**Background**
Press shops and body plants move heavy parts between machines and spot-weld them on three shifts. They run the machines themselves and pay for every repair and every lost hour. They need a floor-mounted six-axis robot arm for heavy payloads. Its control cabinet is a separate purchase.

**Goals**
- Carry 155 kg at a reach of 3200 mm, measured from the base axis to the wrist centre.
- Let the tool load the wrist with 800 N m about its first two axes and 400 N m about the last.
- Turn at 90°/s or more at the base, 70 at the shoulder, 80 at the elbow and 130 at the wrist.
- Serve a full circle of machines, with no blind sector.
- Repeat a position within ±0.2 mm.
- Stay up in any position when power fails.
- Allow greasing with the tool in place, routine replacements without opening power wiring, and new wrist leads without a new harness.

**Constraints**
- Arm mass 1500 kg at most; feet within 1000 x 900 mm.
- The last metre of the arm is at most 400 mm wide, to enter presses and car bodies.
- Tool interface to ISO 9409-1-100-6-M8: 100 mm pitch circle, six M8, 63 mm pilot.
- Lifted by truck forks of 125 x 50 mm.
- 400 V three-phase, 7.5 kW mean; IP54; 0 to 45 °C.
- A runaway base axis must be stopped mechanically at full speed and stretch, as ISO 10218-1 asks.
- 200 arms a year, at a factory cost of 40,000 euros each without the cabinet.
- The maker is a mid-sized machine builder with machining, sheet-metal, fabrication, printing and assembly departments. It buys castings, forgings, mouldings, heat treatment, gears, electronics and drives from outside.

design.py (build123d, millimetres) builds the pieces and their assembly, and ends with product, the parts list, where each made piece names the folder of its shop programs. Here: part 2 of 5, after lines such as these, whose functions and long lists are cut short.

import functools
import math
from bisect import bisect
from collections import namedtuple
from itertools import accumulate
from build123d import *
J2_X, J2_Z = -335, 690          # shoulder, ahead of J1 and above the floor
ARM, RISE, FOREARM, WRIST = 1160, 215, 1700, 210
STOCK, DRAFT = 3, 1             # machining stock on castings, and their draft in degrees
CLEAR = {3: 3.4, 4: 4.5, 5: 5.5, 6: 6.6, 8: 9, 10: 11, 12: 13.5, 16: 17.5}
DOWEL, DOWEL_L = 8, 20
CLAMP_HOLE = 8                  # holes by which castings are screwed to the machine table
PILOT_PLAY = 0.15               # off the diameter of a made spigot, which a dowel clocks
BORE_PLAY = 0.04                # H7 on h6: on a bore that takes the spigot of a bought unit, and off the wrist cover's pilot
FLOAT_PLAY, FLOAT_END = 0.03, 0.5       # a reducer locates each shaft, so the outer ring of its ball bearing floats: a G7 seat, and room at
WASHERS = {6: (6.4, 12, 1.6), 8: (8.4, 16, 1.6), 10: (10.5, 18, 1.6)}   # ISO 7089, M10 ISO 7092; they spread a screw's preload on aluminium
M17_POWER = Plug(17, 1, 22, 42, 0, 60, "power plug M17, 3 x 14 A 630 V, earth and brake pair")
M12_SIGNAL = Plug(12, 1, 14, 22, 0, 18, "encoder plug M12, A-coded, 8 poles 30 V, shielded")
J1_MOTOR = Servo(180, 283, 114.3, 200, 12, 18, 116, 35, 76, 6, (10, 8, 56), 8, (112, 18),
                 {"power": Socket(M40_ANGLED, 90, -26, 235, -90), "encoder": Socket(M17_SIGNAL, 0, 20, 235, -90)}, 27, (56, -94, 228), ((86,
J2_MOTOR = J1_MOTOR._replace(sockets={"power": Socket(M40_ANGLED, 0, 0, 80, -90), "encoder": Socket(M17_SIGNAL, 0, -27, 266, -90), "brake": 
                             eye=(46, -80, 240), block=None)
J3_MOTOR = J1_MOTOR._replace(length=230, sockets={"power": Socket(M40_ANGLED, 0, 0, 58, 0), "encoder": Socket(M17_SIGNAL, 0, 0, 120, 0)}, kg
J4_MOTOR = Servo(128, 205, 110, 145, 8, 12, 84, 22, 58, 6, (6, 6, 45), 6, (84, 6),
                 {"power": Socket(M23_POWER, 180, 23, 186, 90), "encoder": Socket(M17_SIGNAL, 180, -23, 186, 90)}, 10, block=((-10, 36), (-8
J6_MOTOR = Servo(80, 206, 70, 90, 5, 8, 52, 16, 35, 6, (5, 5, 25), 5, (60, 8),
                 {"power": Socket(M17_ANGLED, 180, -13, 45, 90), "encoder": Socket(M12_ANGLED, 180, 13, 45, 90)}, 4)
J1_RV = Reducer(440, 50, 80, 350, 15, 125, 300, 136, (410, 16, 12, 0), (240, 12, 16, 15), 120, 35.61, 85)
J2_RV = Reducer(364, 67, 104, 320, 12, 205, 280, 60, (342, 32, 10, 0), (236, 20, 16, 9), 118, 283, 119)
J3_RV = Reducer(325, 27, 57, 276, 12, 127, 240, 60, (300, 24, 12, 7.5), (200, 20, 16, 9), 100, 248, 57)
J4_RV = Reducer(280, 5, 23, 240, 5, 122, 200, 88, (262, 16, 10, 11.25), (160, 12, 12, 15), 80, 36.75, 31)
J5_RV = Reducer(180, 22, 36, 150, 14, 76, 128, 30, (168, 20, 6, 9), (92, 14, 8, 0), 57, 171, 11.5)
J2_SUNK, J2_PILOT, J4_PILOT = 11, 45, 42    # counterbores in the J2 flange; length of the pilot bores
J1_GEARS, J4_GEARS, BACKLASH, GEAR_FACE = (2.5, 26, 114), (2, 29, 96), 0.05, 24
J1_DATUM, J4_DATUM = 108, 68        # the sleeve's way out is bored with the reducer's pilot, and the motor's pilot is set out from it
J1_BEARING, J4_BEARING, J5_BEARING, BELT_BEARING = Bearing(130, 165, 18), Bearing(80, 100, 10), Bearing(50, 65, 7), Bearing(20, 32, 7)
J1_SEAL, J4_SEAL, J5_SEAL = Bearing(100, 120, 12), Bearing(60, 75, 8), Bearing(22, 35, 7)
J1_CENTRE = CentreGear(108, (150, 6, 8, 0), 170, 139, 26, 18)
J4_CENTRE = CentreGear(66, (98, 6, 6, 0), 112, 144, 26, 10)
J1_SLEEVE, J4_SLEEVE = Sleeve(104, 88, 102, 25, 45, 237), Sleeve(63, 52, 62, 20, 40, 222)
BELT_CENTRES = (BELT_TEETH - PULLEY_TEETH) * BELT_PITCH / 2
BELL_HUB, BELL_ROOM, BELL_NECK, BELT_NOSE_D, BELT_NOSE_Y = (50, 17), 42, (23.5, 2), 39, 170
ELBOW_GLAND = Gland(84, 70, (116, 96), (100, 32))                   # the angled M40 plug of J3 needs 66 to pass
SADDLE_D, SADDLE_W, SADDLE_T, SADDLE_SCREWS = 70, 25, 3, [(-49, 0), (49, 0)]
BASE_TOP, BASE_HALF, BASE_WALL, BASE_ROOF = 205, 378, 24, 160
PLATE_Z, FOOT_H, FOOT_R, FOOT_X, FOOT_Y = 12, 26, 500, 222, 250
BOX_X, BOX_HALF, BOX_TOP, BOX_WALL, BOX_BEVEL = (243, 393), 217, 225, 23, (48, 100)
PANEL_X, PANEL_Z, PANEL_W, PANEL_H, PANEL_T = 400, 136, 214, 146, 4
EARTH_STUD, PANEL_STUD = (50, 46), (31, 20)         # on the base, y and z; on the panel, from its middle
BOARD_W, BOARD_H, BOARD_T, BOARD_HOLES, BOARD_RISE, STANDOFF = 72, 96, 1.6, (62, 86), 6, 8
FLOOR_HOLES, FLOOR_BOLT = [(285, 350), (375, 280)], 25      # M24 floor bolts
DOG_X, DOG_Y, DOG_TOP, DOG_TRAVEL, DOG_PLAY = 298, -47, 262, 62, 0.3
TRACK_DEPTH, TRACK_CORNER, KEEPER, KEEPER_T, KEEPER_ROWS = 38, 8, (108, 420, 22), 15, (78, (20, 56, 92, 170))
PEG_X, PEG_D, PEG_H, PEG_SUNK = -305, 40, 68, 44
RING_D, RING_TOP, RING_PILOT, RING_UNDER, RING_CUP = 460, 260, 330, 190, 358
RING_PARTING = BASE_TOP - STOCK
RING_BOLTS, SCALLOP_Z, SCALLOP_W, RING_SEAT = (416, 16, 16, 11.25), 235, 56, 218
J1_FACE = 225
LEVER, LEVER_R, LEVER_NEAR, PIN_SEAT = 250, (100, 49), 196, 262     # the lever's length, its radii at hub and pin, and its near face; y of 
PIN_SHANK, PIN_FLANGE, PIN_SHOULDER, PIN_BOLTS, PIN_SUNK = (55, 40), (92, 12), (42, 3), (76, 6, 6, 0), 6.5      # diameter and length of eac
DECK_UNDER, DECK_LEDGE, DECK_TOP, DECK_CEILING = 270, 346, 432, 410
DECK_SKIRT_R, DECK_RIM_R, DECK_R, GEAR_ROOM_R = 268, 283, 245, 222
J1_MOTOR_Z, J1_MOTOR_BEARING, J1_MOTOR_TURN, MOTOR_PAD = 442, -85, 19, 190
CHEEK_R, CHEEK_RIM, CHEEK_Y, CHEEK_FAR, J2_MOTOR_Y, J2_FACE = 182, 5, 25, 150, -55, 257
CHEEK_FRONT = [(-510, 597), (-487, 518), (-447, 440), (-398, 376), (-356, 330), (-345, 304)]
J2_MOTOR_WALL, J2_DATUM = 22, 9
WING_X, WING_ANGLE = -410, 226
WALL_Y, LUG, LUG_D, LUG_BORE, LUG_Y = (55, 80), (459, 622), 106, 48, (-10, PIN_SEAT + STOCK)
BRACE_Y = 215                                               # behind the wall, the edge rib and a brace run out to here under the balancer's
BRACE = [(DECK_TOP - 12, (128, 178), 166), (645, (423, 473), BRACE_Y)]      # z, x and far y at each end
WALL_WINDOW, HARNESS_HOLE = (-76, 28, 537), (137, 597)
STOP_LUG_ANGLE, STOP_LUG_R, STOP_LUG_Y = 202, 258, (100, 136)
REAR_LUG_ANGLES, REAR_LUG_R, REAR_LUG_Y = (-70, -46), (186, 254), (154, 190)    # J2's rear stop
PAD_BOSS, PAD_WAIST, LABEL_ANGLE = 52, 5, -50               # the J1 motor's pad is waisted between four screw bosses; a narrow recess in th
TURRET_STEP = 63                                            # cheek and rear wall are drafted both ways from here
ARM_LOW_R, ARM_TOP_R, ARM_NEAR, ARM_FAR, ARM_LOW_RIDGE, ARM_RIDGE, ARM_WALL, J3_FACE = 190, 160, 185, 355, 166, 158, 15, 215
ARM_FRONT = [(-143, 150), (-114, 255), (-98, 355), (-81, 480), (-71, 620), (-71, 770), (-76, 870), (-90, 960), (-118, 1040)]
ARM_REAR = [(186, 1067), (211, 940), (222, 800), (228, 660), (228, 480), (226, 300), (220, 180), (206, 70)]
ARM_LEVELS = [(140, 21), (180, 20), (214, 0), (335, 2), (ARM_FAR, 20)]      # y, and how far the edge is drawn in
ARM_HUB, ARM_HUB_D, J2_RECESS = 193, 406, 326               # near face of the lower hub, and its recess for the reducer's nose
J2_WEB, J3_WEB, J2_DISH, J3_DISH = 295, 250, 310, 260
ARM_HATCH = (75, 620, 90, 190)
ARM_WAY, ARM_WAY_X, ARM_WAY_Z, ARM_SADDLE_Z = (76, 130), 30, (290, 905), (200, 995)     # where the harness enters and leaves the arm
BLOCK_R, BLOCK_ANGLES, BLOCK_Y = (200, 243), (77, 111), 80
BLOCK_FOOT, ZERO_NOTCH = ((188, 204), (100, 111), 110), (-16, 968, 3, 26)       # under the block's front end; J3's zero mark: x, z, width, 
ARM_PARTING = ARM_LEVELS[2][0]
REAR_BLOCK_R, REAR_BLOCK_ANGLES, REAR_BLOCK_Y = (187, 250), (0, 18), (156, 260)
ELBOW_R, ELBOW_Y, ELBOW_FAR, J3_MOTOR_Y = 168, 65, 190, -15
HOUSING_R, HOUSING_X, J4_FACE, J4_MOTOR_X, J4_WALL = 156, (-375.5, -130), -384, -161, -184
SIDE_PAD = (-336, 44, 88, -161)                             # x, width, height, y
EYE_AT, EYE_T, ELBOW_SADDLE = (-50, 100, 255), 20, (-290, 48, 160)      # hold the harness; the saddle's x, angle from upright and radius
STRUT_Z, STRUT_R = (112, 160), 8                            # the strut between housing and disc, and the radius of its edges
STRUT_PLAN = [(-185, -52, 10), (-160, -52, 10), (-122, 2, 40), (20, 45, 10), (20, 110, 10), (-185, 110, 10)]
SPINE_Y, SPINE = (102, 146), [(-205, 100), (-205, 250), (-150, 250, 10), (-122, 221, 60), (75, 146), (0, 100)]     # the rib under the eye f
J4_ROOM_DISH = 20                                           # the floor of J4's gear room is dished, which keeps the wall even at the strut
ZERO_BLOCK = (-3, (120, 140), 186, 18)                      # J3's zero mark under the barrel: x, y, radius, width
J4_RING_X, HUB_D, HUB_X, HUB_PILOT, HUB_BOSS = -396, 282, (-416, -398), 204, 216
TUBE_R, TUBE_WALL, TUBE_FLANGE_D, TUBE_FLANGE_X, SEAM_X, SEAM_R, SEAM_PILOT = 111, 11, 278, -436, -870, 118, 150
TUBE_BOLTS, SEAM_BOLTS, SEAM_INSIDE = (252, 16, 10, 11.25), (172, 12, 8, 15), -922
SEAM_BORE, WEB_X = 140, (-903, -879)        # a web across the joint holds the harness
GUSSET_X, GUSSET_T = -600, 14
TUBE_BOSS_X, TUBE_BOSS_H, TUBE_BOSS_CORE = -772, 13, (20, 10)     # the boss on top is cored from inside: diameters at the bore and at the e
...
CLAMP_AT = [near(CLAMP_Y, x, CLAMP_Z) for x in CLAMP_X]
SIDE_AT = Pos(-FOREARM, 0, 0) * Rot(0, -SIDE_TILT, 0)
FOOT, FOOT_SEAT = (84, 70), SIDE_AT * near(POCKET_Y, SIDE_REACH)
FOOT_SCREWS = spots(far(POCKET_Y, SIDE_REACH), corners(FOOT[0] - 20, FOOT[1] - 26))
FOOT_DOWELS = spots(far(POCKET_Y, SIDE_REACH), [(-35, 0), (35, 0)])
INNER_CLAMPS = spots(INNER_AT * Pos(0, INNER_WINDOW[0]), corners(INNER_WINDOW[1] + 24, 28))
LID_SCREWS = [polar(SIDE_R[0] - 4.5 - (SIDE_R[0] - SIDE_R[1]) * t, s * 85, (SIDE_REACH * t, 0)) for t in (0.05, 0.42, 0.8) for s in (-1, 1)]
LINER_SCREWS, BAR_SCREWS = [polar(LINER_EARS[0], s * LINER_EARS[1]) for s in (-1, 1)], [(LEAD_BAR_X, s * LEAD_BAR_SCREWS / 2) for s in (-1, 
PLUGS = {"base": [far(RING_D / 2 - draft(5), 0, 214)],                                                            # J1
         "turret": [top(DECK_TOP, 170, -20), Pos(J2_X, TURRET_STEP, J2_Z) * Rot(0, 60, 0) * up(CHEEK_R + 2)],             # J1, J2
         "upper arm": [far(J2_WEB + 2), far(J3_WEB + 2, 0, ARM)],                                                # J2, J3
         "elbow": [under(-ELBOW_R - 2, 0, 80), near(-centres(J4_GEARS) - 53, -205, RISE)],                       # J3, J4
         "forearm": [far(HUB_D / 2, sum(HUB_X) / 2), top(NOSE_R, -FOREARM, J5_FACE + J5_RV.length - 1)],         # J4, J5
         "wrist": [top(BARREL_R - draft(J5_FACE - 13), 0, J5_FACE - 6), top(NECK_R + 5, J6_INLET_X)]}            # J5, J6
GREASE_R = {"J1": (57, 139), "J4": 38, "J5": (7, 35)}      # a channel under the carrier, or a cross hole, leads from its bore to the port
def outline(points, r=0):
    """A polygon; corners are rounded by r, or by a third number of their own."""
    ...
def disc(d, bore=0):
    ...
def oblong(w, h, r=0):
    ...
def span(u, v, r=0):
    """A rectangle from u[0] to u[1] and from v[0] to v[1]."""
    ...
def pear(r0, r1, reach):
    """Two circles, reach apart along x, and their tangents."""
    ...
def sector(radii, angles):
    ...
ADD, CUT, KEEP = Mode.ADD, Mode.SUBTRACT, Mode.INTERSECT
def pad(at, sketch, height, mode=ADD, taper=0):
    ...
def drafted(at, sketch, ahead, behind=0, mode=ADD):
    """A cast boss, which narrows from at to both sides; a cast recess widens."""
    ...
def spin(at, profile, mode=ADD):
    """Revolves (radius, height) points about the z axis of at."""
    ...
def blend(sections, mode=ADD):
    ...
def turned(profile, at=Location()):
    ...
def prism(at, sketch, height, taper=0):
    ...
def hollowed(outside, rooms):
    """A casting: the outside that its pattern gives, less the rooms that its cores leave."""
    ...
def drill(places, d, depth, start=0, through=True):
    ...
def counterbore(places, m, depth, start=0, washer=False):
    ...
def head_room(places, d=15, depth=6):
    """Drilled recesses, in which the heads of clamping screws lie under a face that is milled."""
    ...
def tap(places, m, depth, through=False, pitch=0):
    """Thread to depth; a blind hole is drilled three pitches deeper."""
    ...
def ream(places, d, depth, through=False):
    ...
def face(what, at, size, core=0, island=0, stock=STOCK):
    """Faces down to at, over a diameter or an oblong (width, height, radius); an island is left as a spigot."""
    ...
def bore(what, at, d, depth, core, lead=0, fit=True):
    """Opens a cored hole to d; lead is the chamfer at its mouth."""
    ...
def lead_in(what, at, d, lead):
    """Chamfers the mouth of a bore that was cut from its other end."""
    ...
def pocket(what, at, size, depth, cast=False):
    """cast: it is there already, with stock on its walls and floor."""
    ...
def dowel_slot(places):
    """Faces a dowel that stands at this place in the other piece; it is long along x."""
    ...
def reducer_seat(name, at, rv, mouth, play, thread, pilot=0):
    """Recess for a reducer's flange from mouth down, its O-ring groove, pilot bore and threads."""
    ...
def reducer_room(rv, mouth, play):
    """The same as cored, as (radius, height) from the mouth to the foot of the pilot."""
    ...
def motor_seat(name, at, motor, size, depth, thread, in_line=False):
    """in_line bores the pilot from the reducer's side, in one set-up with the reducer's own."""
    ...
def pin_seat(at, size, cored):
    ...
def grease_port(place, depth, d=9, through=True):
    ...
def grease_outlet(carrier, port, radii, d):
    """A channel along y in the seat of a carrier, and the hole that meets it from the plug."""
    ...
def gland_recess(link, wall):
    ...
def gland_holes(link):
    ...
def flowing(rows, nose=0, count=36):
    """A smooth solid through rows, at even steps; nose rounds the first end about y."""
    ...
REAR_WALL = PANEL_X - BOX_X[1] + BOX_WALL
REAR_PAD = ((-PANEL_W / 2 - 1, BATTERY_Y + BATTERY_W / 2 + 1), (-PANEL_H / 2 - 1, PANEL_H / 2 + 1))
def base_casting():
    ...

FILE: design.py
def make_base():
    (left, right), (_, high) = REAR_PAD
    low = EARTH_STUD[1] - 13 - PANEL_Z
    with BuildPart() as base:
        add(base_casting())
        for i, j in corners(2, 2):
            face("foot", under(0, i * (FOOT_X + 112), j * (FOOT_Y + BASE_HALF) / 2), (244, 150, 10))
        face("J1 seat", top(BASE_TOP), RING_D + 24, RING_PILOT - 2 * STOCK)
        bore("J1 pilot", top(BASE_TOP), RING_PILOT, BASE_TOP - RING_UNDER + 2, RING_PILOT - 2 * STOCK, lead=1)
        face("seat of the keeper", top(BOX_TOP, sum(BOX_X) / 2 - 2), (BOX_X[1] - BOX_X[0] + 6, 2 * BOX_HALF + 6, 10))
        face("seat of the panel, battery cover and earth stud", PANEL_AT * Pos((left + right) / 2, (low + high) / 2), (right - left + 8, high - low + 8, 10))
        pocket("track of the J1 stop", KEEPER_AT, (*TRACK, TRACK_CORNER + 0.2), TRACK_DEPTH, cast=True)
        drill([far(BOX_HALF - 2, DOG_X, BOX_TOP - TRACK_DEPTH + 4)], 6, BOX_HALF - TRACK[1] / 2)       # drains the track
        tap(RING_HOLES, 16, 32)
        ream(RING_DOWEL, DOWEL, DOWEL_L / 2)
        tap(spots(KEEPER_AT, KEEPER_SCREWS), 10, 23)
        tap(CRUSH_AT, 6, 13)
        tap(spots(PANEL_AT, PANEL_SCREWS) + spots(BATTERY_AT, BATTERY_SCREWS), 6, 13)
        tap(spots(BOARD_SEAT, corners(*BOARD_HOLES)), 3, 7)
        tap(gland_holes("base"), 6, 14)
        tap([EARTH_AT], 8, REAR_WALL, through=True)
        drill([top(FOOT_H, i * x, j * y) for x, y in FLOOR_HOLES for i, j in corners(2, 2)], FLOOR_BOLT, FOOT_H)
    return base.part


@functools.cache
def j1_ring_casting():      # drawn both ways from the underside of its flange, without a core
    hole, spigot, low, floor = J1_SLEEVE.bore / 2, RING_PILOT / 2 + STOCK, RING_UNDER - STOCK, J1_FACE + 4
    with BuildPart() as cup:
        spin(top(0), [(hole, RING_PARTING), (hole + draft(RING_PARTING - low), low), (spigot - draft(RING_PARTING - low), low), (spigot, RING_PARTING), (RING_D / 2, RING_PARTING),
                      (RING_D / 2 - draft(RING_TOP - RING_PARTING), RING_TOP, 2), (RING_CUP / 2 + 1, RING_TOP, 2), (RING_CUP / 2, floor, 5), (hole + draft(floor - RING_PARTING), floor)])
        for k in range(RING_BOLTS[1]):      # scalloped bolt seats
            drafted(Rot(0, 0, RING_BOLTS[3] + 360 * k / RING_BOLTS[1]) * top(SCALLOP_Z), outline([(191, -20, 8), (240, -SCALLOP_W / 2 - 3), (240, SCALLOP_W / 2 + 3), (191, 20, 8)]), 30, mode=CUT)
    return cup.part


def make_j1_ring():
    with BuildPart() as cup:
        add(j1_ring_casting())
        face("spigot end", under(RING_UNDER), RING_PILOT + 10, J1_SLEEVE.bore)
        face("base face and spigot", under(BASE_TOP), RING_D + 6, island=RING_PILOT - PILOT_PLAY, stock=BASE_TOP - RING_UNDER)
        bore("J1 carrier pilot", top(J1_FACE + 4), J1_RV.carrier_d + BORE_PLAY, 4, J1_SLEEVE.bore, lead=1)
        bore("sleeve seat", top(J1_FACE), J1_SLEEVE.foot_d, J1_SLEEVE.foot, J1_SLEEVE.bore, lead=1)
        counterbore(raised(RING_HOLES, SCALLOP_Z - BASE_TOP), 16, SCALLOP_Z - RING_SEAT)
        drill(raised(RING_HOLES, RING_SEAT - BASE_TOP), CLEAR[16], RING_SEAT - BASE_TOP)
        drill(reverse(out_bolts(J1_AT, J1_RV)), CLEAR[16], J1_FACE - RING_UNDER)
        dowel_slot(RING_DOWEL)
        dowel_slot(out_dowel(J1_AT, J1_RV))
        grease_outlet(J1_AT, PLUGS["base"][0], GREASE_R["J1"], 9)
    return cup.part


# ================================================================ turret
def cheek_outline(inset):
    """The shoulder disc, running down in a curve to the front of the deck."""
    r, curve = CHEEK_R - inset, [(x + inset * (1 + k / 8), z) for k, (x, z) in enumerate(CHEEK_FRONT)]
    with BuildSketch() as sketch:
        with BuildLine():
            ThreePointArc((J2_X + r, J2_Z), (J2_X, J2_Z + r), (J2_X - r, J2_Z))
            Spline((J2_X - r, J2_Z), *curve, tangents=((0, -1), (0.3, -1)))
            Polyline(curve[-1], (-130 - inset, curve[-1][1]), (-130 - inset, 470), (J2_X + r, J2_Z))
        make_face()
    return sketch.face()


def wing(t):
    """A point on the upright face that runs from the cheek to the deck's rim."""
    x, y = polar(DECK_RIM_R - 0.5, WING_ANGLE)
    return WING_X + (x - WING_X) * t, y * t


def deck_body():
    with BuildPart() as deck:
        spin(top(0), [(0, DECK_UNDER), (DECK_SKIRT_R, DECK_UNDER, 2), (DECK_SKIRT_R, 304), (DECK_RIM_R, 312, 4), (DECK_RIM_R, DECK_LEDGE - 4, 6), (DECK_R, DECK_LEDGE + 6, 6), (DECK_R, DECK_TOP, 5), (0, DECK_TOP)])
    return deck.part


def rib_section(x, y):
    """A slanting rib that is thickest on the parting, y = 0."""
    return outline([(x[0], 0), *((x[k] + way * 2 * draft(abs(y[0])), y[0], 4) for k, way in ((0, 1), (1, -1))), (x[1], 0), *((x[k] + way * 2 * draft(y[1]), y[1], 4) for k, way in ((1, -1), (0, 1)))])

@functools.cache
def turret_outside():       # drawn along J2 from the plane of the J1 axis
    shoulder, step = near(0, J2_X, J2_Z), near(TURRET_STEP)
    with BuildPart() as bow:        # carries the cheek on the deck
        blend([(top(z), outline(plan)) for z, plan in (
            (305, [(-339, 148), (-341, 27), wing(0.48), wing(1), (-120, -90), (-120, 215), (-190, 196)]),
            (376, [(-390, 148), (-392, 27), wing(0.25), wing(1), (-120, -90), (-120, 205), (-200, 186)]),
            (472, [(-458, 148), (-460, 27), wing(0), wing(1), (-120, -90), (-120, 160), (-220, 160)]))])
        pad(Plane((WING_X, 0, 469), z_dir=(0.08, -0.265, 1)).location, disc(1400), 200, CUT)
    with BuildPart() as scoop:      # the dish runs on under the motor
        pad(back(-520), outline([(-40, 625), (26, 625), (26, 552), (68, 470, 20), (20, 452), (-40, 452)]), 400)
        pad(near(100), outline([(-486, 640), (-476, 590), (-455, 545), (-400, 455), (-182, 440), (-182, 640)]), 150, KEEP)
    with BuildPart() as turret:
        blend([(near(y), cheek_outline(inset)) for y, inset in ((CHEEK_RIM, 20), (CHEEK_Y, draft(TURRET_STEP - CHEEK_Y)), (TURRET_STEP, 0), (CHEEK_FAR, draft(CHEEK_FAR - TURRET_STEP)))])
        drafted(far(CHEEK_FAR - 1, J2_X, J2_Z), disc(J2_RV.flange_d - 4), J2_FACE - J2_RV.flange1 + STOCK - CHEEK_FAR + 1)
        spin(shoulder, [(0, 0), (156, 0), (151, -28, 8), (0, -28)], CUT)
        add(scoop.part, mode=CUT)
        spin(shoulder, [(0, 8), (104, 8, 12), (146, -32), (0, -32)])
        drafted(near(10, J2_X, J2_Z), oblong(MOTOR_PAD + 2, MOTOR_PAD + 2, 20), 10 - J2_MOTOR_Y + STOCK)
        add(bow.part)
        add(deck_body())
        pad(top(DECK_UNDER), outline([(-360, -42, 10), (-190, -180), (-190, 185), (-360, 86, 10), (-362, 0)]), 37)
        pad(top(330), sector((DECK_R - 10, DECK_RIM_R), (WING_ANGLE - 1, 240)), DECK_TOP - 331)
        pad(J1_MOTOR_AT * up(STOCK), oblong(MOTOR_PAD - 2 * PAD_WAIST, MOTOR_PAD - 2 * PAD_WAIST, PAD_BOSS / 2), DECK_LEDGE - J1_MOTOR_Z - 10)
        pad(spots(J1_MOTOR_AT * up(STOCK), corners(MOTOR_PAD - PAD_BOSS, MOTOR_PAD - PAD_BOSS)), disc(PAD_BOSS), DECK_LEDGE - J1_MOTOR_Z - 10)
        pad(top(DECK_TOP - 1), disc(J1_SEAL.outside + 20), 5)
        # strut behind the shoulder, and its gusset
        blend([(top(z), outline([(x[0], TURRET_STEP), (x[0] + draft(TURRET_STEP - y), y, 5), (x[1] - draft(TURRET_STEP - y), y, 5), (x[1], TURRET_STEP)]))
               for z, x, y in ((420, (-179, -122), -108), (590, (-179, -133), -16), (650, (-179, -157), 10))])
        drafted(near(70), outline([(-246, 437), (-174, 502), (-174, 437)]), 92)
        # rear wall, its edge rib, and the balancer's lug with its brace
        drafted(step, outline([(-180, 420), (-180, 762), (40, 762, 600), (LUG[0], 674), (LUG[0], 600), (240, 345), (200, 420)]), TURRET_STEP - WALL_Y[0], WALL_Y[1] - TURRET_STEP)
        blend([(top(z), rib_section(x, y)) for z, x, y in ((DECK_LEDGE - 4, (222, 254), (-56, 110)), (436, (288, 322), (-46, 150)), (590, (422, 452), (LUG_Y[0] + 3, BRACE_Y)))])
        blend([(top(z), outline([(x[0], TURRET_STEP), (x[1], TURRET_STEP), (x[1] - 2 * draft(y - TURRET_STEP), y, 4), (x[0] + 2 * draft(y - TURRET_STEP), y, 4)])) for z, x, y in BRACE])
        spin(near(0, *LUG), [(0, -LUG_Y[0]), (LUG_D / 2 + draft(LUG_Y[0]), -LUG_Y[0], 3), (LUG_D / 2, 0), (LUG_D / 2 - draft(LUG_Y[1]), -LUG_Y[1], 3), (0, -LUG_Y[1])])
        drafted(step, span(WALL_WINDOW[:2], (DECK_TOP + 5, WALL_WINDOW[2]), 6), TURRET_STEP - WALL_Y[0] + 1, WALL_Y[1] - TURRET_STEP + 1, CUT)
        pad(under(WALL_WINDOW[2] + 1, -36, TURRET_STEP), disc(15), 12)
        add(gland_recess("turret", WALL_Y[1] - WALL_Y[0]), mode=CUT)
        # J2 stop lugs, pads and recesses
        drafted(near(STOP_LUG_Y[0]), outline([polar(170, STOP_LUG_ANGLE, (J2_X, J2_Z)), (*polar(STOP_LUG_R + 8, STOP_LUG_ANGLE, (J2_X, J2_Z)), 4), (-484, 520), (-460, 560)]), 0, STOP_LUG_Y[1] - STOP_LUG_Y[0])
        drafted(near(CHEEK_FAR - 2, J2_X, J2_Z), sector(REAR_LUG_R, REAR_LUG_ANGLES), 0, REAR_LUG_Y[1] - CHEEK_FAR + 2)
        drafted(near(-DECK_RIM_R + 14, -14, 325), oblong(88, 38, 3), 18)
        pad(near(-DECK_RIM_R - 1, -14, 326), oblong(72, 26, 12), 5, CUT)
        pad(Rot(0, 0, LABEL_ANGLE) * back(DECK_R - 4, 0, 392), oblong(20, 44, 3), 5, CUT, -45)
        pad(TAB_AT, oblong(30, 56, 6), -14)
        pad(Pos(*wing(0.52), 371) * Rot(0, 0, WING_ANGLE + 90) * near(6), oblong(88, 36, 5), 12, CUT, -48)
        pad(PLUGS["turret"][1:], disc(26), -12)
    return turret.part


@functools.cache
def turret_rooms():
    with BuildPart() as hollow:     # cored from the slot in front
        blend([(top(z), outline(plan)) for z, plan in (
            (330, [(-331, 126), (-333, 40), (-296, -70), (-205, -160), (-152, 126)]),
            (382, [(-372, 126), (-374, 40), (-340, -32), (-200, -165), (-152, 126)]),
            (424, [(-406, 126), (-408, 48), (-378, 20), (-190, -30), (-152, 126)]),
            (446, [(-425, 126), (-426, 92), (-395, 88), (-190, 88), (-152, 126)]),
            (580, [(-477, 126), (-478, 76), (-420, 72), (-190, 72), (-160, 126)]))])
        add(deck_body(), mode=CUT)
        pad(near(0, J2_X, J2_Z), disc(2 * CHEEK_R - 8), -200, CUT)
        pad(near(90), outline([(-520, 505), (-445, 505), (-350, 352), (-420, 352)]), 44)
    pilot, wall, cored = J2_RV.flange1 + J2_PILOT, J2_FACE - J2_MOTOR_Y - J2_MOTOR_WALL, J2_MOTOR.pilot / 2 - STOCK
    j2 = turned([(0, 90), (157, 90), (157, pilot - 6), (163, pilot), (163, J2_RV.length - 5), (153, J2_RV.length + 3), (116, J2_RV.length + 3), (80, J2_FACE), (62, wall - 13),
                 (62, wall), (cored, wall), (cored, wall + 40), (0, wall + 40)], J2_AT)
    ceiling, boss, datum = DECK_CEILING - J1_FACE, J1_CENTRE.seat + J1_CENTRE.body, J1_DATUM / 2 - STOCK
    with BuildPart() as j1:
        spin(J1_AT, reducer_room(J1_RV, J1_FACE + J1_RV.flange1 - DECK_UNDER, 6)[:-1] + [(172, 123), (GEAR_ROOM_R, 123, 8), (GEAR_ROOM_R - 1, ceiling, 8), (100, ceiling, 5), (98, boss + 1), (79.5, boss + 1),
                     (79.2, boss + J1_BEARING.width - STOCK), (57, boss + J1_BEARING.width - STOCK), (56.7, 198), (datum, 198), (datum - 0.6, 230), (0, 230)])
        drafted(J1_MOTOR_AT * up(-40), disc(J1_MOTOR.pilot - 2 * STOCK + 1), 60)
        drafted(J1_MOTOR_AT * up(-36), disc(J1_MOTOR.pilot - 8), 0, J1_MOTOR_Z - DECK_LEDGE - 38)
    return {"hollow": hollow.part, "J2": j2, "J1": j1.part, "lug": prism(near(LUG_Y[0] - 20, *LUG), disc(LUG_BORE), LUG_Y[0] - LUG_Y[1] - 40)}


@functools.cache
def turret_casting():
    return hollowed(turret_outside(), turret_rooms())


def make_turret():
    boss = J1_FACE + J1_CENTRE.seat + J1_CENTRE.body
    with BuildPart() as turret:
        add(turret_casting())
        reducer_seat("J1", J1_AT, J1_RV, J1_FACE + J1_RV.flange1 - DECK_UNDER, 6, 24)
        bore("centre gear bearing", under(boss + 1), J1_BEARING.outside + FLOAT_PLAY, J1_BEARING.width + FLOAT_END - 1, 114, lead=1)
        bore("relief for the inner ring", under(boss + J1_BEARING.width + FLOAT_END), 152, 3 - FLOAT_END, 114, fit=False)
        bore("sleeve seal", under(boss + J1_BEARING.width + 3), J1_SEAL.outside, 15, J1_DATUM - 2 * STOCK, lead=1)
        bore("datum for the J1 motor pilot", under(boss + J1_BEARING.width + 18), J1_DATUM, 11, J1_DATUM - 2 * STOCK - 1)
        motor_seat("J1", J1_MOTOR_AT, J1_MOTOR, (MOTOR_PAD + 4, MOTOR_PAD + 4, PAD_BOSS / 2), 12, 22)
        reducer_seat("J2", J2_AT, J2_RV, 0, 4, 22, J2_PILOT)
        # The inner end of the J2 motor's pilot is bored in one set-up with the reducer's; the outer end is clocked on it
        bore("datum for the J2 motor pilot", J2_MOTOR_AT * up(-J2_MOTOR_WALL) * FLIP, J2_MOTOR.pilot + BORE_PLAY, J2_DATUM, J2_MOTOR.pilot - 2 * STOCK)
        motor_seat("J2", J2_MOTOR_AT, J2_MOTOR, (MOTOR_PAD + 6, MOTOR_PAD + 6, 20), J2_MOTOR_WALL - J2_DATUM, 22)
        bore("seat of the stop peg", PEG_AT * up(PEG_SUNK), PEG_D + BORE_PLAY, PEG_SUNK, 0, lead=0.5)
        tap([PEG_AT], 10, 16, through=True)
        pin_seat(ANCHOR_AT, LUG_D, LUG_BORE)
        tap(gland_holes("turret"), 6, 14)
        tap([TURRET_BOND], 8, 16)
        tap(spots(HOOD_AT, HOOD_SCREWS), 6, 14)
        tap(spots(TIE_AT, TIE_SCREWS), 6, 12)
        tap(spots(TAB_AT, TAB_SCREWS), 6, 12)
        for port, depth in zip(PLUGS["turret"], (DECK_TOP - DECK_CEILING, 24)):
            grease_port(port, depth)
    return turret.part


# ================================================================ upper arm
def arm_outline(inset):
    """Two round ends, joined by a beam that bows to the rear."""
    low, high, elbow = ARM_LOW_R - inset, ARM_TOP_R - inset, (0, ARM)
    with BuildSketch() as sketch:
        with BuildLine():
            ThreePointArc(polar(low, -10), polar(low, -100), polar(low, 160))
            Spline(polar(low, 160), *[(x + inset, z) for x, z in ARM_FRONT], polar(high, 205, elbow), tangents=(polar(1, 70), polar(1, 115)))
            ThreePointArc(polar(high, 205, elbow), polar(high, 110, elbow), polar(high, 15, elbow))
            Spline(polar(high, 15, elbow), *[(x - inset, z) for x, z in ARM_REAR], polar(low, -10), tangents=(polar(1, -75), polar(1, -100)))
        make_face()
    return sketch.face()


def arm_notch(grow):
    return outline([(260, 250 - grow), (172 - grow, 285 - grow, 20), (174 - grow, 440 + grow, 30), (260, 500 + grow)])


@functools.cache
def upper_arm_outside():    # drawn both ways from its widest outline
    with BuildPart() as arm:
        blend([(near(y), arm_outline(inset)) for y, inset in ARM_LEVELS])
        drafted(near(ARM_PARTING), outline([(150, 810), (195, 810), (206, 922, 4), (150, 922)]), ARM_PARTING - ARM_LEVELS[0][0])      # the upper ridge runs out to the rear edge
        # the near face: flat along the beam, rising to a ridge at each end
        pad(back(-300), outline([(100, -250), (ARM_HUB, -250), (ARM_HUB, 60), (ARM_LOW_RIDGE, 130), (ARM_LOW_RIDGE, 240, 20), (ARM_NEAR, 287, 40), (ARM_NEAR, 782, 80), (ARM_RIDGE, 895, 8),
                                 (ARM_RIDGE + 2, 918, 6), (J3_FACE - 4, 950, 6), (J3_FACE - 4, 1400), (100, 1400)]), 600, CUT)
        drafted(near(ARM_HUB), disc(ARM_HUB_D), 100, mode=CUT)
        drafted(near(ARM_PARTING), outline([(-63, 900), (101, 900), (93, 940), (60, 981, 6), (0, 981), (-67, 958, 6)]), ARM_PARTING - ARM_RIDGE - 1)
        pad(near(ARM_RIDGE + 3, *ZERO_NOTCH[:2]), oblong(*ZERO_NOTCH[2:]), 5, CUT)
        drafted(near(ARM_HUB + 1), sector(BLOCK_R, BLOCK_ANGLES), ARM_HUB + 1 - BLOCK_Y)      # J2 stop blocks
        drafted(near(ARM_HUB + 1), sector(*BLOCK_FOOT[:2]), ARM_HUB + 1 - BLOCK_FOOT[2])
        drafted(near(ARM_PARTING), sector(REAR_BLOCK_R, REAR_BLOCK_ANGLES), ARM_PARTING - REAR_BLOCK_Y[0], REAR_BLOCK_Y[1] - ARM_PARTING)
        drafted(near(ARM_PARTING), pear(*LEVER_R, LEVER), ARM_PARTING - LEVER_NEAR, PIN_SEAT + STOCK - ARM_PARTING)        # the balancer's lever
        drafted(LEVER_AT * up(STOCK - PIN_SHANK[1] - 2), disc(PIN_SHANK[0] - 2 * STOCK - 1), PIN_SHANK[1] + 3, mode=CUT)
        pad(near(BLOCK_Y + 3), sector((BLOCK_R[0] - 5, BLOCK_R[1] + 5), (90.5, 91.5)), 5, CUT)
        blend([(near(ARM_NEAR), span((-53, -33), (230, 284))), (near(120), span((-51.5, -34.5), (231.5, 235)))])
        pad(near(ARM_NEAR + 7, 70, 568), oblong(56, 98, 14), 10, CUT)
        pad(near(ARM_NEAR + 2, 42, 377), oblong(98, 36, 16), 5, CUT)
        pad(near(ARM_RIDGE + 3, 12, 924), oblong(86, 32, 14), 8, CUT)
        for z, d, web in ((0, J2_DISH, J2_WEB), (ARM, J3_DISH, J3_WEB)):       # dishes for the carrier screws
            spin(far(0, 0, z), [(0, web + 2), (d / 2 - 3, web + 2, 12), (d / 2, ARM_FAR + 5), (0, ARM_FAR + 5)], CUT)
    return arm.part


@functools.cache
def upper_arm_rooms():
    with BuildPart() as room:
        blend([(near(y), arm_outline(inset + ARM_WALL)) for y, inset in ((ARM_NEAR + ARM_WALL, 12), (226, 0), (ARM_FAR - 30, 2), (ARM_FAR - ARM_WALL, 10))])
        pad(back(-300), outline([(150, 100), (ARM_FAR, 100), (ARM_FAR, 1070), (J3_FACE + ARM_WALL, 1070), (J3_FACE + ARM_WALL, 955), (200, 915), (150, 915)]), 600, KEEP)
        drafted(near(226), disc(J2_RECESS + 2 * ARM_WALL), 40, 130, CUT)
        drafted(near(ARM_HUB + ARM_WALL), disc(ARM_HUB_D + 2 * ARM_WALL), 40, mode=CUT)        # a full wall behind the hub's face, which carries the stop block
        drafted(near(226, 0, ARM), disc(J3_DISH + 2 * ARM_WALL - 2), 40, 130, CUT)
        pad(near(250 + ARM_WALL), arm_notch(ARM_WALL), 100, CUT)
        pad(near(ARM_NEAR + 7 + ARM_WALL, 70, 568), oblong(56 + 2 * ARM_WALL, 98 + 2 * ARM_WALL, 24), 20, CUT)
        drafted([far(ARM_FAR - ARM_WALL - 5, ARM_WAY_X, z) for z in ARM_WAY_Z], oblong(*ARM_WAY, ARM_WAY[0] / 2), ARM_WALL + 10)
        drafted(ARM_HATCH_AT * up(-ARM_WALL - 5), oblong(*ARM_HATCH[2:], 30), ARM_WALL + 10)
    return {"room": room.part, "hub": prism(near(J2_FACE - 4), disc(J2_RECESS - 2), J2_FACE - ARM_HUB, -DRAFT), "notch": prism(near(250), arm_notch(0), 120, -DRAFT)}


@functools.cache
def upper_arm_casting():
    return hollowed(upper_arm_outside(), upper_arm_rooms())


def make_upper_arm():
    with BuildPart() as arm:
        add(upper_arm_casting())
        for name, rv, at, web in (("J2", J2_RV, near(J2_FACE), J2_WEB - J2_FACE), ("J3", J3_RV, near(J3_FACE, 0, ARM), J3_WEB - J3_FACE)):
            bore(name + " carrier pilot", at * up(4), rv.carrier_d + BORE_PLAY, 4, 0, lead=1)
            counterbore(raised(out_bolts(at, rv), web + 2), 16, 2)
            drill(raised(out_bolts(at, rv), web), CLEAR[16], web)
            dowel_slot(out_dowel(at, rv))
        pin_seat(LEVER_AT, 2 * (LEVER_R[1] + STOCK), 0)
        tap(spots(ARM_HATCH_AT, ARM_HATCH_SCREWS), 6, ARM_WALL, through=True)
        tap([p for at in ARM_SADDLES for p in spots(at, SADDLE_SCREWS)] + [ARM_BOND], 8, ARM_WALL, through=True)
        for port, web in zip(PLUGS["upper arm"], (J2_WEB - J2_FACE, J3_WEB - J3_FACE)):
            grease_port(port, web + 2)
    return arm.part


# ================================================================ elbow
@functools.cache
def elbow_outside():        # drawn along J3 from the plane of the J4 axis
    barrel = [(0, -ELBOW_FAR), (ELBOW_R, -ELBOW_FAR, 3), (ELBOW_R + draft(ELBOW_FAR - ELBOW_Y), -ELBOW_Y, 6), (120, -24, 20), (0, -24)]
    housing = [(0, HOUSING_X[0] - STOCK), (HOUSING_R, HOUSING_X[0] - STOCK), (HOUSING_R, -202, 10), (114, -152, 30), (82, HOUSING_X[1], 20), (0, HOUSING_X[1])]
    axis, (x, y, r, wide) = back(0, 0, RISE), ZERO_BLOCK
    with BuildPart() as pocket_:    # open to the far side
        pad(near(90), outline([(-150, -40), (-216, 70, 8), (-212, 118, 8), (-60, 134)]), 85 - ELBOW_FAR, taper=-DRAFT)
        spin(near(0), barrel, CUT)
        pad(near(ELBOW_FAR + 10), disc(2 * ELBOW_R - 2), 30, CUT)
        spin(axis, housing, CUT)
    with BuildPart() as rib:        # from the side of the housing down to the disc
        drafted(near(80), outline([(-99, -127), polar(ELBOW_R + 1, 211), (-245, 66), (-266, 139), (-206, 139), (-184, 66), (-128, -50)]), 210)
        pad(back(-300), outline([(ELBOW_Y + 2, -130), (44, -24, 100), (-4, 62, 60), (-128, 136), (90, 136), (90, -130)]), 250, KEEP)
    with BuildPart() as strut:      # from the back of the housing to the top of the disc; it flares where it meets the housing
        pad(top(STRUT_Z[0]), outline(STRUT_PLAN), STRUT_Z[1] - STRUT_Z[0])
        fillet(strut.edges().filter_by(Plane.XY), STRUT_R)
    with BuildPart() as seat:       # of the saddle
        drafted(near(0, ELBOW_SADDLE[0], RISE), span((-20, 20), (40, HOUSING_R - 0.2)), 0, 164)
        pad(ELBOW_SADDLE_AT, oblong(300, 300), 80, CUT)
    with BuildPart() as elbow:
        spin(near(0), barrel)
        drafted(near(30), oblong(MOTOR_PAD + 1, MOTOR_PAD + 1, 20), 30 - J3_MOTOR_Y + STOCK)
        spin(axis, housing)
        drafted(near(70), outline([polar(ELBOW_R + 1, 211), (-245, 66), (-238, 142, 6), (-140, 158), polar(ELBOW_R + 1, 86), (0, 0)]), 0, ELBOW_FAR - 71)
        drafted(near(SPINE_Y[0]), outline(SPINE), 0, SPINE_Y[1] - SPINE_Y[0])
        pad(GLANDS["elbow"][0], oblong(*ELBOW_GLAND.plate, 20), -EYE_T)
        pad(back(*EYE_AT), span((2, ELBOW_GLAND.plate[1] / 2 - 3), (-85, 0)), -EYE_T)
        add(seat.part)
        add(rib.part)
        add(strut.part)
        drafted(near(y[0], x), span((-wide / 2, wide / 2), (-r, 10 - ELBOW_R), 2), 0, y[1] - y[0])
        # pinion boss and J4 motor pad
        spin(back(0, -centres(J4_GEARS), RISE), [(0, -292), (41, -292, 8), (54, -180), (0, -180)])
        pad(J4_MOTOR_AT * up(STOCK), oblong(J4_MOTOR.frame + 2, J4_MOTOR.frame + 2, 6), -24 - STOCK)
        pad(J4_MOTOR_AT * up(-1), span(*J4_MOTOR.block[:2], 2), -28)        # lug in line with the motor's terminal cover
        drafted(near(SIDE_PAD[3] + 20, SIDE_PAD[0], RISE), oblong(*SIDE_PAD[1:3], 6), 20)
        drafted(far(-SIDE_PAD[3] - 20, SIDE_PAD[0], RISE), oblong(*SIDE_PAD[1:3], 6), 20)
        drafted(near(0, -312, RISE + HOUSING_R + 3), oblong(38, 22, 3), 22, 22)
        pad(PLUGS["elbow"][1], disc(22), -10)
        pad(J4_MOTOR_AT * up(STOCK), oblong(J4_MOTOR.frame + 10, J4_MOTOR.frame + 10, 10), 40, CUT)
        add(pocket_.part, mode=CUT)
    return elbow.part


@functools.cache
def elbow_rooms():
    gear, seal, wall = J4_CENTRE.seat + J4_CENTRE.body, J4_WALL - J4_FACE, J3_FACE - J3_MOTOR_Y - 12
    j3, j4, datum = J3_MOTOR.pilot / 2 - STOCK, J4_MOTOR.pilot / 2 - STOCK, J4_DATUM / 2 - STOCK
    with BuildPart() as gears:
        spin(J4_AT, reducer_room(J4_RV, J4_FACE + J4_RV.flange1 - HOUSING_X[0], 1)[:-1] + [(J4_RV.body_d / 2 - STOCK, 60), (132, 72, 8), (131, gear + 8, 14), (92, gear + J4_ROOM_DISH, 20), (65, gear + J4_ROOM_DISH, 5), (62, gear + 1), (47, gear + 1),
                     (47, gear + J4_BEARING.width - STOCK), (34.5, gear + J4_BEARING.width - STOCK), (34.5, seal - 9), (datum, seal - 9), (datum, seal), (47, seal + 4, 8), (50, 270), (0, 270)])
        spin(back(0, -centres(J4_GEARS), RISE), [(0, -278), (34, -278, 6), (36, -176), (j4, -170), (j4, -150), (0, -150)])
    return {"J3": turned(reducer_room(J3_RV, ELBOW_FAR - J3_FACE + J3_RV.flange1, 1) + [(134, 143), (85, 185), (62, 194), (62, wall), (j3, wall), (j3, 250), (0, 250)], J3_AT),
            "J4": gears.part, "eye": gland_recess("elbow", EYE_T)}


@functools.cache
def elbow_casting():
    return hollowed(elbow_outside(), elbow_rooms())


def make_elbow_housing():
    gear = J4_FACE + J4_CENTRE.seat + J4_CENTRE.body
    with BuildPart() as elbow:
        add(elbow_casting())
        reducer_seat("J3", J3_AT, J3_RV, ELBOW_FAR - J3_FACE + J3_RV.flange1, 1, 24)
        motor_seat("J3", J3_MOTOR_AT, J3_MOTOR, (MOTOR_PAD + 6, MOTOR_PAD + 6, 20), 12, 22, in_line=True)
        face("J4 front", front(HOUSING_X[0], 0, RISE), 2 * HOUSING_R + 6, J4_RV.flange_d - 5)
        reducer_seat("J4", J4_AT, J4_RV, J4_FACE + J4_RV.flange1 - HOUSING_X[0], 1, 23, J4_PILOT)
        bore("centre gear bearing", front(gear + 1, 0, RISE), J4_BEARING.outside + FLOAT_PLAY, J4_BEARING.width + FLOAT_END - 1, 69, lead=0.5)
        bore("relief for the inner ring", front(gear + J4_BEARING.width + FLOAT_END, 0, RISE), 93, 2 - FLOAT_END, 69, fit=False)
        bore("sleeve seal", front(gear + J4_BEARING.width + 2, 0, RISE), J4_SEAL.outside, 10, J4_DATUM - 2 * STOCK, lead=0.5)
        bore("datum for the J4 motor pilot", front(gear + J4_BEARING.width + 12, 0, RISE), J4_DATUM, 10, J4_DATUM - 2 * STOCK)
        motor_seat("J4", J4_MOTOR_AT, J4_MOTOR, (J4_MOTOR.frame + 10, J4_MOTOR.frame + 10, 10), 6, 16)
        tap(SIDE_PAD_HOLES, 8, 12)
        tap(gland_holes("elbow"), 6, 14)
        tap(spots(ELBOW_SADDLE_AT, SADDLE_SCREWS), 8, 16)
        for port, depth in zip(PLUGS["elbow"], (38, 19)):
            grease_port(port, depth)
        tap(spots(far(-SIDE_PAD[3], SIDE_PAD[0], RISE), corners(26, 60)), 8, 12)
    return elbow.part

J4_RING_BORE, J4_RING_SUNK, J4_RING_CLAMPS = HUB_BOSS + 4, 10 + WASHERS[10][2], (250, 4, 0, 0)


@functools.cache
def j4_ring_casting():      # drawn from its back face, without a core
    rear = -376 + STOCK
    return turned([(J4_RING_BORE / 2 + draft(rear - J4_RING_X), J4_RING_X), (HUB_D / 2 + 2, J4_RING_X), (HOUSING_R - draft(rear + 385), -385, 3), (HOUSING_R, rear), (J4_RING_BORE / 2, rear)], back(0))


def make_j4_ring():
    flange = J4_FACE + J4_RV.flange0
    holes = ring(front(J4_RING_X), J4_RV.case_bolts)
    with BuildPart() as cover:
        add(j4_ring_casting())
        face("back", back(-376), 2 * HOUSING_R + 6, J4_RING_BORE)
        bore("pilot on the J4 case", back(-376), J4_RV.flange_d + BORE_PLAY, -376 - flange, J4_RING_BORE, lead=0.5)
        counterbore(holes, 10, J4_RING_SUNK, washer=True)
        drill(raised(holes, -J4_RING_SUNK), CLEAR[10], flange - J4_RING_X - J4_RING_SUNK)
        drill(ring(front(J4_RING_X), J4_RING_CLAMPS), CLAMP_HOLE, -376 - J4_RING_X + STOCK)
        head_room(ring(back(-376), J4_RING_CLAMPS), depth=9)
    return cover.part


# ================================================================ forearm
def hatch_outline(inset):
    w, h = HATCH_W / 2 - inset, HATCH_H / 2 - inset
    return outline([(i * a, j * b) for i, j, turn in ((1, 1, 1), (-1, 1, -1), (-1, -1, 1), (1, -1, -1)) for a, b in ((w, h - 28), (w - 30, h))[::turn]], 16)


@functools.cache
def forearm_tube_outside():     # drawn from the plane of its axis
    rear = HUB_X[0] + STOCK
    with BuildPart() as tube:
        spin(back(0), [(0, rear), (TUBE_FLANGE_D / 2, rear), (TUBE_FLANGE_D / 2, TUBE_FLANGE_X, 2), (TUBE_R + 1, TUBE_FLANGE_X, 3), (TUBE_R, -800, 200), (SEAM_R, -845, 100), (SEAM_R, SEAM_X - 5), (0, SEAM_X - 5)])
        for angle in range(45, 360, 90):
            pad(Rot(angle, 0, 0) * top(-GUSSET_T / 2), outline([(TUBE_FLANGE_X + 2, 105), (TUBE_FLANGE_X + 2, TUBE_FLANGE_D / 2 - 2), (GUSSET_X, TUBE_R), (GUSSET_X, 105)]), GUSSET_T)
        pad(HATCH_AT, hatch_outline(0), -22, taper=-DRAFT)
        spin(top(0, TUBE_BOSS_X), [(0, TUBE_R - 5), (12.5, TUBE_R - 5), (12, TUBE_R + TUBE_BOSS_H, 2), (0, TUBE_R + TUBE_BOSS_H)])
        for side in (-1, 1):        # zero-mark blocks
            pad(front(TUBE_FLANGE_X + 2, 0, side * (TUBE_R + 12)), oblong(14, 28, 3), 30)
    return tube.part


@functools.cache
def forearm_tube_rooms():
    bore_r, rear = TUBE_R - TUBE_WALL, HUB_X[0] + STOCK
    with BuildPart() as room:
        spin(back(0), [(0, rear + 1), (bore_r - 2, rear + 1), (bore_r - 2, -430), (bore_r, -450), (bore_r, -825, 20), (67, -848, 4), (67, SEAM_X - 10), (0, SEAM_X - 10)])
        drafted(HATCH_AT * up(-30), oblong(89, 57, 22), 35)
        spin(top(bore_r, TUBE_BOSS_X), [(0, -2), (TUBE_BOSS_CORE[0] / 2, -2), (TUBE_BOSS_CORE[1] / 2, TUBE_BOSS_H + 2, 3), (0, TUBE_BOSS_H + 2)])
    return {"bore": room.part}


@functools.cache
def forearm_tube_casting():
    return hollowed(forearm_tube_outside(), forearm_tube_rooms())


def make_forearm_tube():
    with BuildPart() as tube:
        add(forearm_tube_casting())
        face("J4 flange", back(HUB_X[0]), TUBE_FLANGE_D + 6, 196)
        bore("hub pilot", back(HUB_X[0]), HUB_PILOT, 5, 196, lead=1)
        face("front face and spigot", front(SEAM_X), 2 * SEAM_R + 6, island=SEAM_PILOT - PILOT_PLAY, stock=5)
        drill(reverse(TUBE_HOLES), CLEAR[10], HUB_X[0] - TUBE_FLANGE_X)
        head_room(reverse(TUBE_HOLES[1::2]))
        ream(reverse(TUBE_DOWEL), DOWEL, DOWEL_L / 2 + 1)
        tap(SEAM_HOLES, 8, 21)
        ream(SEAM_DOWEL, DOWEL, DOWEL_L / 2)
        tap(spots(HATCH_AT, HATCH_SCREWS), 4, 8)
    return tube.part


@functools.cache
def forearm_front_outside():    # drawn along J5 from the plane of the J4 axis
    middle, axis = COVER_AT.position.X, far(0, -FOREARM)
    with BuildSketch(Plane.XY.offset(-150)) as mouth:
        with BuildLine():
            Spline(*MOUTH, tangents=((1, -0.25), (1, -0.14)))
            RadiusArc(MOUTH[-1], (-956, -94), 23)
            Polyline((-956, -94), (-956, -160), (-1850, -160), (-1850, NOSE_Y), MOUTH[0])
        make_face()
    with BuildPart() as shell:
        add(flowing(FORE_ROWS, NOSE_R))
        extrude(mouth.sketch, amount=300, dir=(0, 0, 1), mode=CUT)
        pad(far(COVER_RIM, -1350), oblong(1000, 300), 60, CUT)
        pad(PLUGS["forearm"][1] * Rot(0, 0, 90), disc(22), -10)
        # belt room, with a rim for its cover, a raised floor at each pulley and the nose for the belt's bearings
        drafted(far(BELT_DECK, middle), oblong(BELT_CENTRES + COVER_H + 4, COVER_H + 4, COVER_H), COVER_Y + STOCK - BELT_DECK)
        drafted(far(SEAL_DECK - 1, middle), oblong(BELT_CENTRES + BELT_ROOM, BELT_ROOM, BELT_ROOM / 2), 60, mode=CUT)
        drafted(far(BELT_FLOOR), span((-FOREARM + NOSE_R + 14, JACK_X - 14), (1 - BELT_ROOM / 2, BELT_ROOM / 2 - 1), 10), 30, mode=CUT)
        drafted(far(BELT_DECK, J5_MOTOR_X - 30), oblong(BELT_ROOM + 56, BELT_ROOM - 4, BELT_ROOM / 2), 15, mode=CUT)
        spin(axis, [(0, SEAL_DECK - 2), (J5_SEAL.outside / 2 + 10, SEAL_DECK - 2), (J5_SEAL.outside / 2 + 9, SEAL_DECK + STOCK), (BELT_NOSE_D / 2 + STOCK, SEAL_DECK + STOCK),
                    (BELT_NOSE_D / 2 + STOCK - 1, BELT_NOSE_Y + STOCK), (0, BELT_NOSE_Y + STOCK)])
    return shell.part


@functools.cache
def forearm_front_rooms():
    inner = [(-1690, *FORE_ROWS[0][1:]), *FORE_ROWS[1:]]
    with BuildPart() as room:
        add(flowing([(x, half - FORE_WALL, y0 + FORE_WALL, y1 - FORE_WALL - 2, n, mid) for x, half, y0, y1, n, mid in inner], count=20))
        pad(top(-150), span((-1680, SEAM_INSIDE), (-150, POCKET_Y), 0), 300, KEEP)
        pad(far(0, -FOREARM), disc(2 * NOSE_R + 4), 200, CUT)
        pad(FOOT_SEAT, oblong(FOOT[0] + 2, FOOT[1] + 2, 14), STOCK, CUT)
        pad(near(POCKET_Y, J5_MOTOR_X), oblong(*PLATE_SEAT, 6), STOCK, CUT)
        pad(CLAMP_AT[0], disc(20), -CLAMP_T, CUT)
        drafted(far(POCKET_Y - 5, J5_MOTOR_X), oblong(65, 53, 26), 40)
        drafted(INNER_AT * Pos(0, INNER_WINDOW[0], 5), oblong(*INNER_WINDOW[1:], 10), 0, 25)
        pad(back(WEB_X[0]), disc(SEAM_BORE), SEAM_INSIDE - WEB_X[0] - 5)
    with BuildPart() as joint:
        pad(back(WEB_X[1]), disc(SEAM_BORE), 30)
        add(gland_recess("forearm", WEB_X[1] - WEB_X[0]))
    j5 = turned(reducer_room(J5_RV, J5_FACE + J5_RV.flange1 - NOSE_Y, 2)[:-1] + [(J5_RV.body_d / 2 - STOCK, J5_RV.length), (13, J5_RV.length), (13, 125), (0, 125)], J5_AT)
    return {"pocket": room.part, "joint": joint.part, "J5": j5}


@functools.cache
def forearm_front_casting():
    return hollowed(forearm_front_outside(), forearm_front_rooms())


def make_forearm_front():
    floor, seal = J5_FACE + J5_RV.length + STOCK, J5_SEAL.width + 0.5
    with BuildPart() as shell:
        add(forearm_front_casting())
        face("belt cover face", far(COVER_Y, COVER_AT.position.X), (BELT_CENTRES + COVER_H + 20, COVER_H + 20, 10))
        face("end of the belt nose", far(BELT_NOSE_Y, -FOREARM), BELT_NOSE_D + 14, 26)
        face("belt nose", far(SEAL_DECK, -FOREARM), BELT_NOSE_D + 46, island=BELT_NOSE_D, stock=BELT_NOSE_Y - SEAL_DECK)
        lead_in("belt bearings", far(BELT_NOSE_Y, -FOREARM), BELT_BEARING.outside + FLOAT_PLAY, 0.5)
        face("floor behind the J5 reducer", J5_AT * up(J5_RV.length + STOCK) * FLIP, J5_RV.body_d - 2 * STOCK, 26)
        reducer_seat("J5", J5_AT, J5_RV, J5_FACE + J5_RV.flange1 - NOSE_Y, 2, 18, J5_RV.length - J5_RV.flange1 + STOCK)
        bore("input seal", near(floor, -FOREARM), J5_SEAL.outside, seal, 26, lead=0.5)
        bore("belt bearings", near(floor + seal, -FOREARM), BELT_BEARING.outside + FLOAT_PLAY, BELT_NOSE_Y - floor - seal + 0.5, 26)
        face("seat of the motor plate", near(POCKET_Y, J5_MOTOR_X), (PLATE_SEAT[0] + 4, PLATE_SEAT[1] + 4, 8))
        face("seat of the side housing", FOOT_SEAT, (FOOT[0] + 8, FOOT[1] + 8, 16))
        face("joint face", back(SEAM_X), 2 * SEAM_R + 6, SEAM_BORE)
        bore("tube pilot", back(SEAM_X), SEAM_PILOT, 6, SEAM_BORE, lead=1)
        drill(reverse(SEAM_HOLES), CLEAR[8], SEAM_X - SEAM_INSIDE)
        drill(INNER_CLAMPS, CLAMP_HOLE, BELT_FLOOR - POCKET_Y)
        ream(reverse([SIDE_AT * p for p in FOOT_DOWELS]), DOWEL, BELT_FLOOR - POCKET_Y, through=True)
        tap(gland_holes("forearm"), 6, 14)
        ream(reverse(SEAM_DOWEL), DOWEL, DOWEL_L / 2 + 1)
        tap(spots(COVER_AT, COVER_SCREWS), 4, 11)
        tap(PLATE_HOLES, 6, 13)
        tap(spots(JACK_AT, JACK_SCREWS), 5, 12)
        tap(raised(CLAMP_AT[1:], -CLAMP_T), 4, BELT_FLOOR - POCKET_Y, through=True)
        tap(spots(INNER_AT, INNER_SCREWS), 4, 10)
        tap(CLAMP_AT[:1], 4, 10)
        drill(reverse([SIDE_AT * p for p in FOOT_SCREWS]), CLEAR[6], BELT_FLOOR - POCKET_Y, start=STOCK)
        grease_port(PLUGS["forearm"][1], NOSE_R - J5_RV.body_d / 2 + 0.2, through=False)
    return shell.part


CONDUIT_END = polar(CONDUIT_BEND[2], 180 + CONDUIT_BEND[1], polar(CONDUIT_BEND[0], 90 + CONDUIT_BEND[1], (CONDUIT_X[1], CONDUIT_Z - CONDUIT_BEND[0])))
CONDUIT_MOUTH = Pos(CONDUIT_END[0], CONDUIT_Y, CONDUIT_END[1]) * Rot(0, 90 - CONDUIT_BEND[1], 0)


J6_PLUGS = {"power": M17_POWER, "encoder": M12_SIGNAL}


def clip_centre(d):
    """Of a P-clip's loop, from its screw: across, and above its foot."""
    return d / 2 + 7, d / 2 + CLIP_LINER + CLIP_T


COUPLING_AT = {job: back(COUPLING_X, SIDE_FLOOR - clip_centre(p.d)[1], COUPLING_Z[job]) for job, p in J6_PLUGS.items()}
CLIP_AT = {job: near(SIDE_FLOOR, CLIP_X, COUPLING_Z[job]) * Rot(0, 0, math.copysign(90, COUPLING_Z[job])) * Pos(clip_centre(p.d)[0], 0) for job, p in J6_PLUGS.items()}


SIDE_INLET, SIDE_PARTING = SIDE_AT.inverse() * CONDUIT_MOUTH, SIDE_Y[0] - 1


@functools.cache
def side_housing_outside():     # drawn both ways from the back of its case
    with BuildPart() as side:
        drafted(near(SIDE_PARTING), pear(SIDE_R[0] + 0.5, SIDE_R[1] + 0.5, SIDE_REACH), SIDE_PARTING - SIDE_Y[1] + STOCK)
        spin(near(0), [(0, -SIDE_Y[0]), (SIDE_R[0] + 7, -SIDE_Y[0]), (SIDE_R[0] + 7, 6 - SIDE_Y[0]), (SIDE_R[0] - 2, 14 - SIDE_Y[0]), (0, 14 - SIDE_Y[0])])
        pad(far(SIDE_Y[0] - 5, SIDE_REACH), disc(POST_D), POCKET_Y - SIDE_Y[0])
        pad(far(POCKET_Y - FOOT_T, SIDE_REACH), oblong(*FOOT, 14), FOOT_T + STOCK)
        pad(SIDE_INLET * up(-14), disc(CONDUIT_D + 12), 30)
    return side.part


@functools.cache
def side_housing_rooms():
    with BuildPart() as room:
        pad(near(SIDE_FLOOR), pear(SIDE_R[0] - 9, SIDE_R[1] - 9, SIDE_REACH), 30, taper=-DRAFT)
        pad(far(SIDE_Y[1], SIDE_REACH), disc(POST_D - 14), POCKET_Y - SIDE_Y[1] + 10)
        pad(far(SIDE_Y[1]), disc(J5_BEARING.outside - 7), 50)
    return {"room": room.part, "inlet": prism(SIDE_INLET * up(-24), disc(CONDUIT_D - 0.1), 70)}


@functools.cache
def side_housing_casting():
    return hollowed(side_housing_outside(), side_housing_rooms())


def make_side_housing():
    with BuildPart() as side:
        add(side_housing_casting())
        face("lid face", near(SIDE_Y[1], 106), (340, 126, 10))
        face("foot", far(POCKET_Y, SIDE_REACH), (FOOT[0] + 10, FOOT[1] + 10, 14))
        bore("support bearing", far(SIDE_Y[0]), J5_BEARING.outside + FLOAT_PLAY, J5_BEARING.width + 1 + FLOAT_END, J5_BEARING.outside - 7, lead=0.5)
        tap(FOOT_SCREWS, 6, FOOT_T, through=True)
        ream(FOOT_DOWELS[:1], DOWEL, DOWEL_L / 2 + 1)
        dowel_slot(reverse(FOOT_DOWELS[1:]))
        tap(list(CLIP_AT.values()), 5, SIDE_Y[0] - SIDE_FLOOR, through=True)
        tap(spots(near(SIDE_FLOOR), LINER_SCREWS), 4, SIDE_Y[0] - SIDE_FLOOR, through=True)
        tap(spots(near(SIDE_Y[1]), LID_SCREWS), 3, 9)
    return side.part


# ================================================================ wrist
WRIST_WEB, WRIST_GRIP = J5_FACE - J6_MOTOR.frame / 2 - 2, 10


def wrist_pear():
    return Rot(0, 0, 180) * pear(*PEAR)


@functools.cache
def wrist_outside():        # drawn along J5 from the plane of the J6 axis
    with BuildPart() as wrist:
        spin(far(0), [(0, BARREL_Y[0]), (BARREL_R + draft(BARREL_Y[0]), BARREL_Y[0], 2), (BARREL_R, 0), (BARREL_R - draft(BARREL_Y[1]), BARREL_Y[1], 6), (0, BARREL_Y[1])])
        pad(back(NECK_X - STOCK), disc(2 * NECK_R), 90)
        drafted(near(-30), Rot(0, 0, 180) * pear(PEAR[0] + 0.8, PEAR[1] + 0.8, PEAR[2]), -30 - PEAR_Y + STOCK)
        spin(PLUGS["wrist"][1], [(0, -12), (11.5, -12), (11, 0, 2), (0, 0)])
        pad(far(BARREL_Y[1]), disc(J5_RV.carrier_d + 16), 10, CUT)
    return wrist.part


@functools.cache
def wrist_rooms():
    half = J6_MOTOR.frame / 2
    with BuildPart() as room:
        spin(far(0), [(0, -50), (BARREL_R - 11, -50, 5), (BARREL_R - 10, 0), (BARREL_R - 11, half + 2, 5), (0, half + 2)])
        pad(back(-70), span((-49.5, half + 1.5), (-half - 6, half + 6), 5), 180)
        spin(back(0), [(0, NECK_X - 10), (55, NECK_X - 10), (55, -112), (59, -108), (59, -75), (48, -64), (0, -64)])
        pad(back(-110), span((-half - 4, half + 1.5), (-half - 2, half + 2), 6), 50)
        drafted(near(-40), disc(COVER_PILOT[0] - 2 * STOCK + 1), 40)
        for angles in ((42, 88), (-98, -42)):       # slots beside the motor
            pad(near(-45), sector((68, 78), angles), 20)
    return {"room": room.part}


@functools.cache
def wrist_casting():
    return hollowed(wrist_outside(), wrist_rooms())
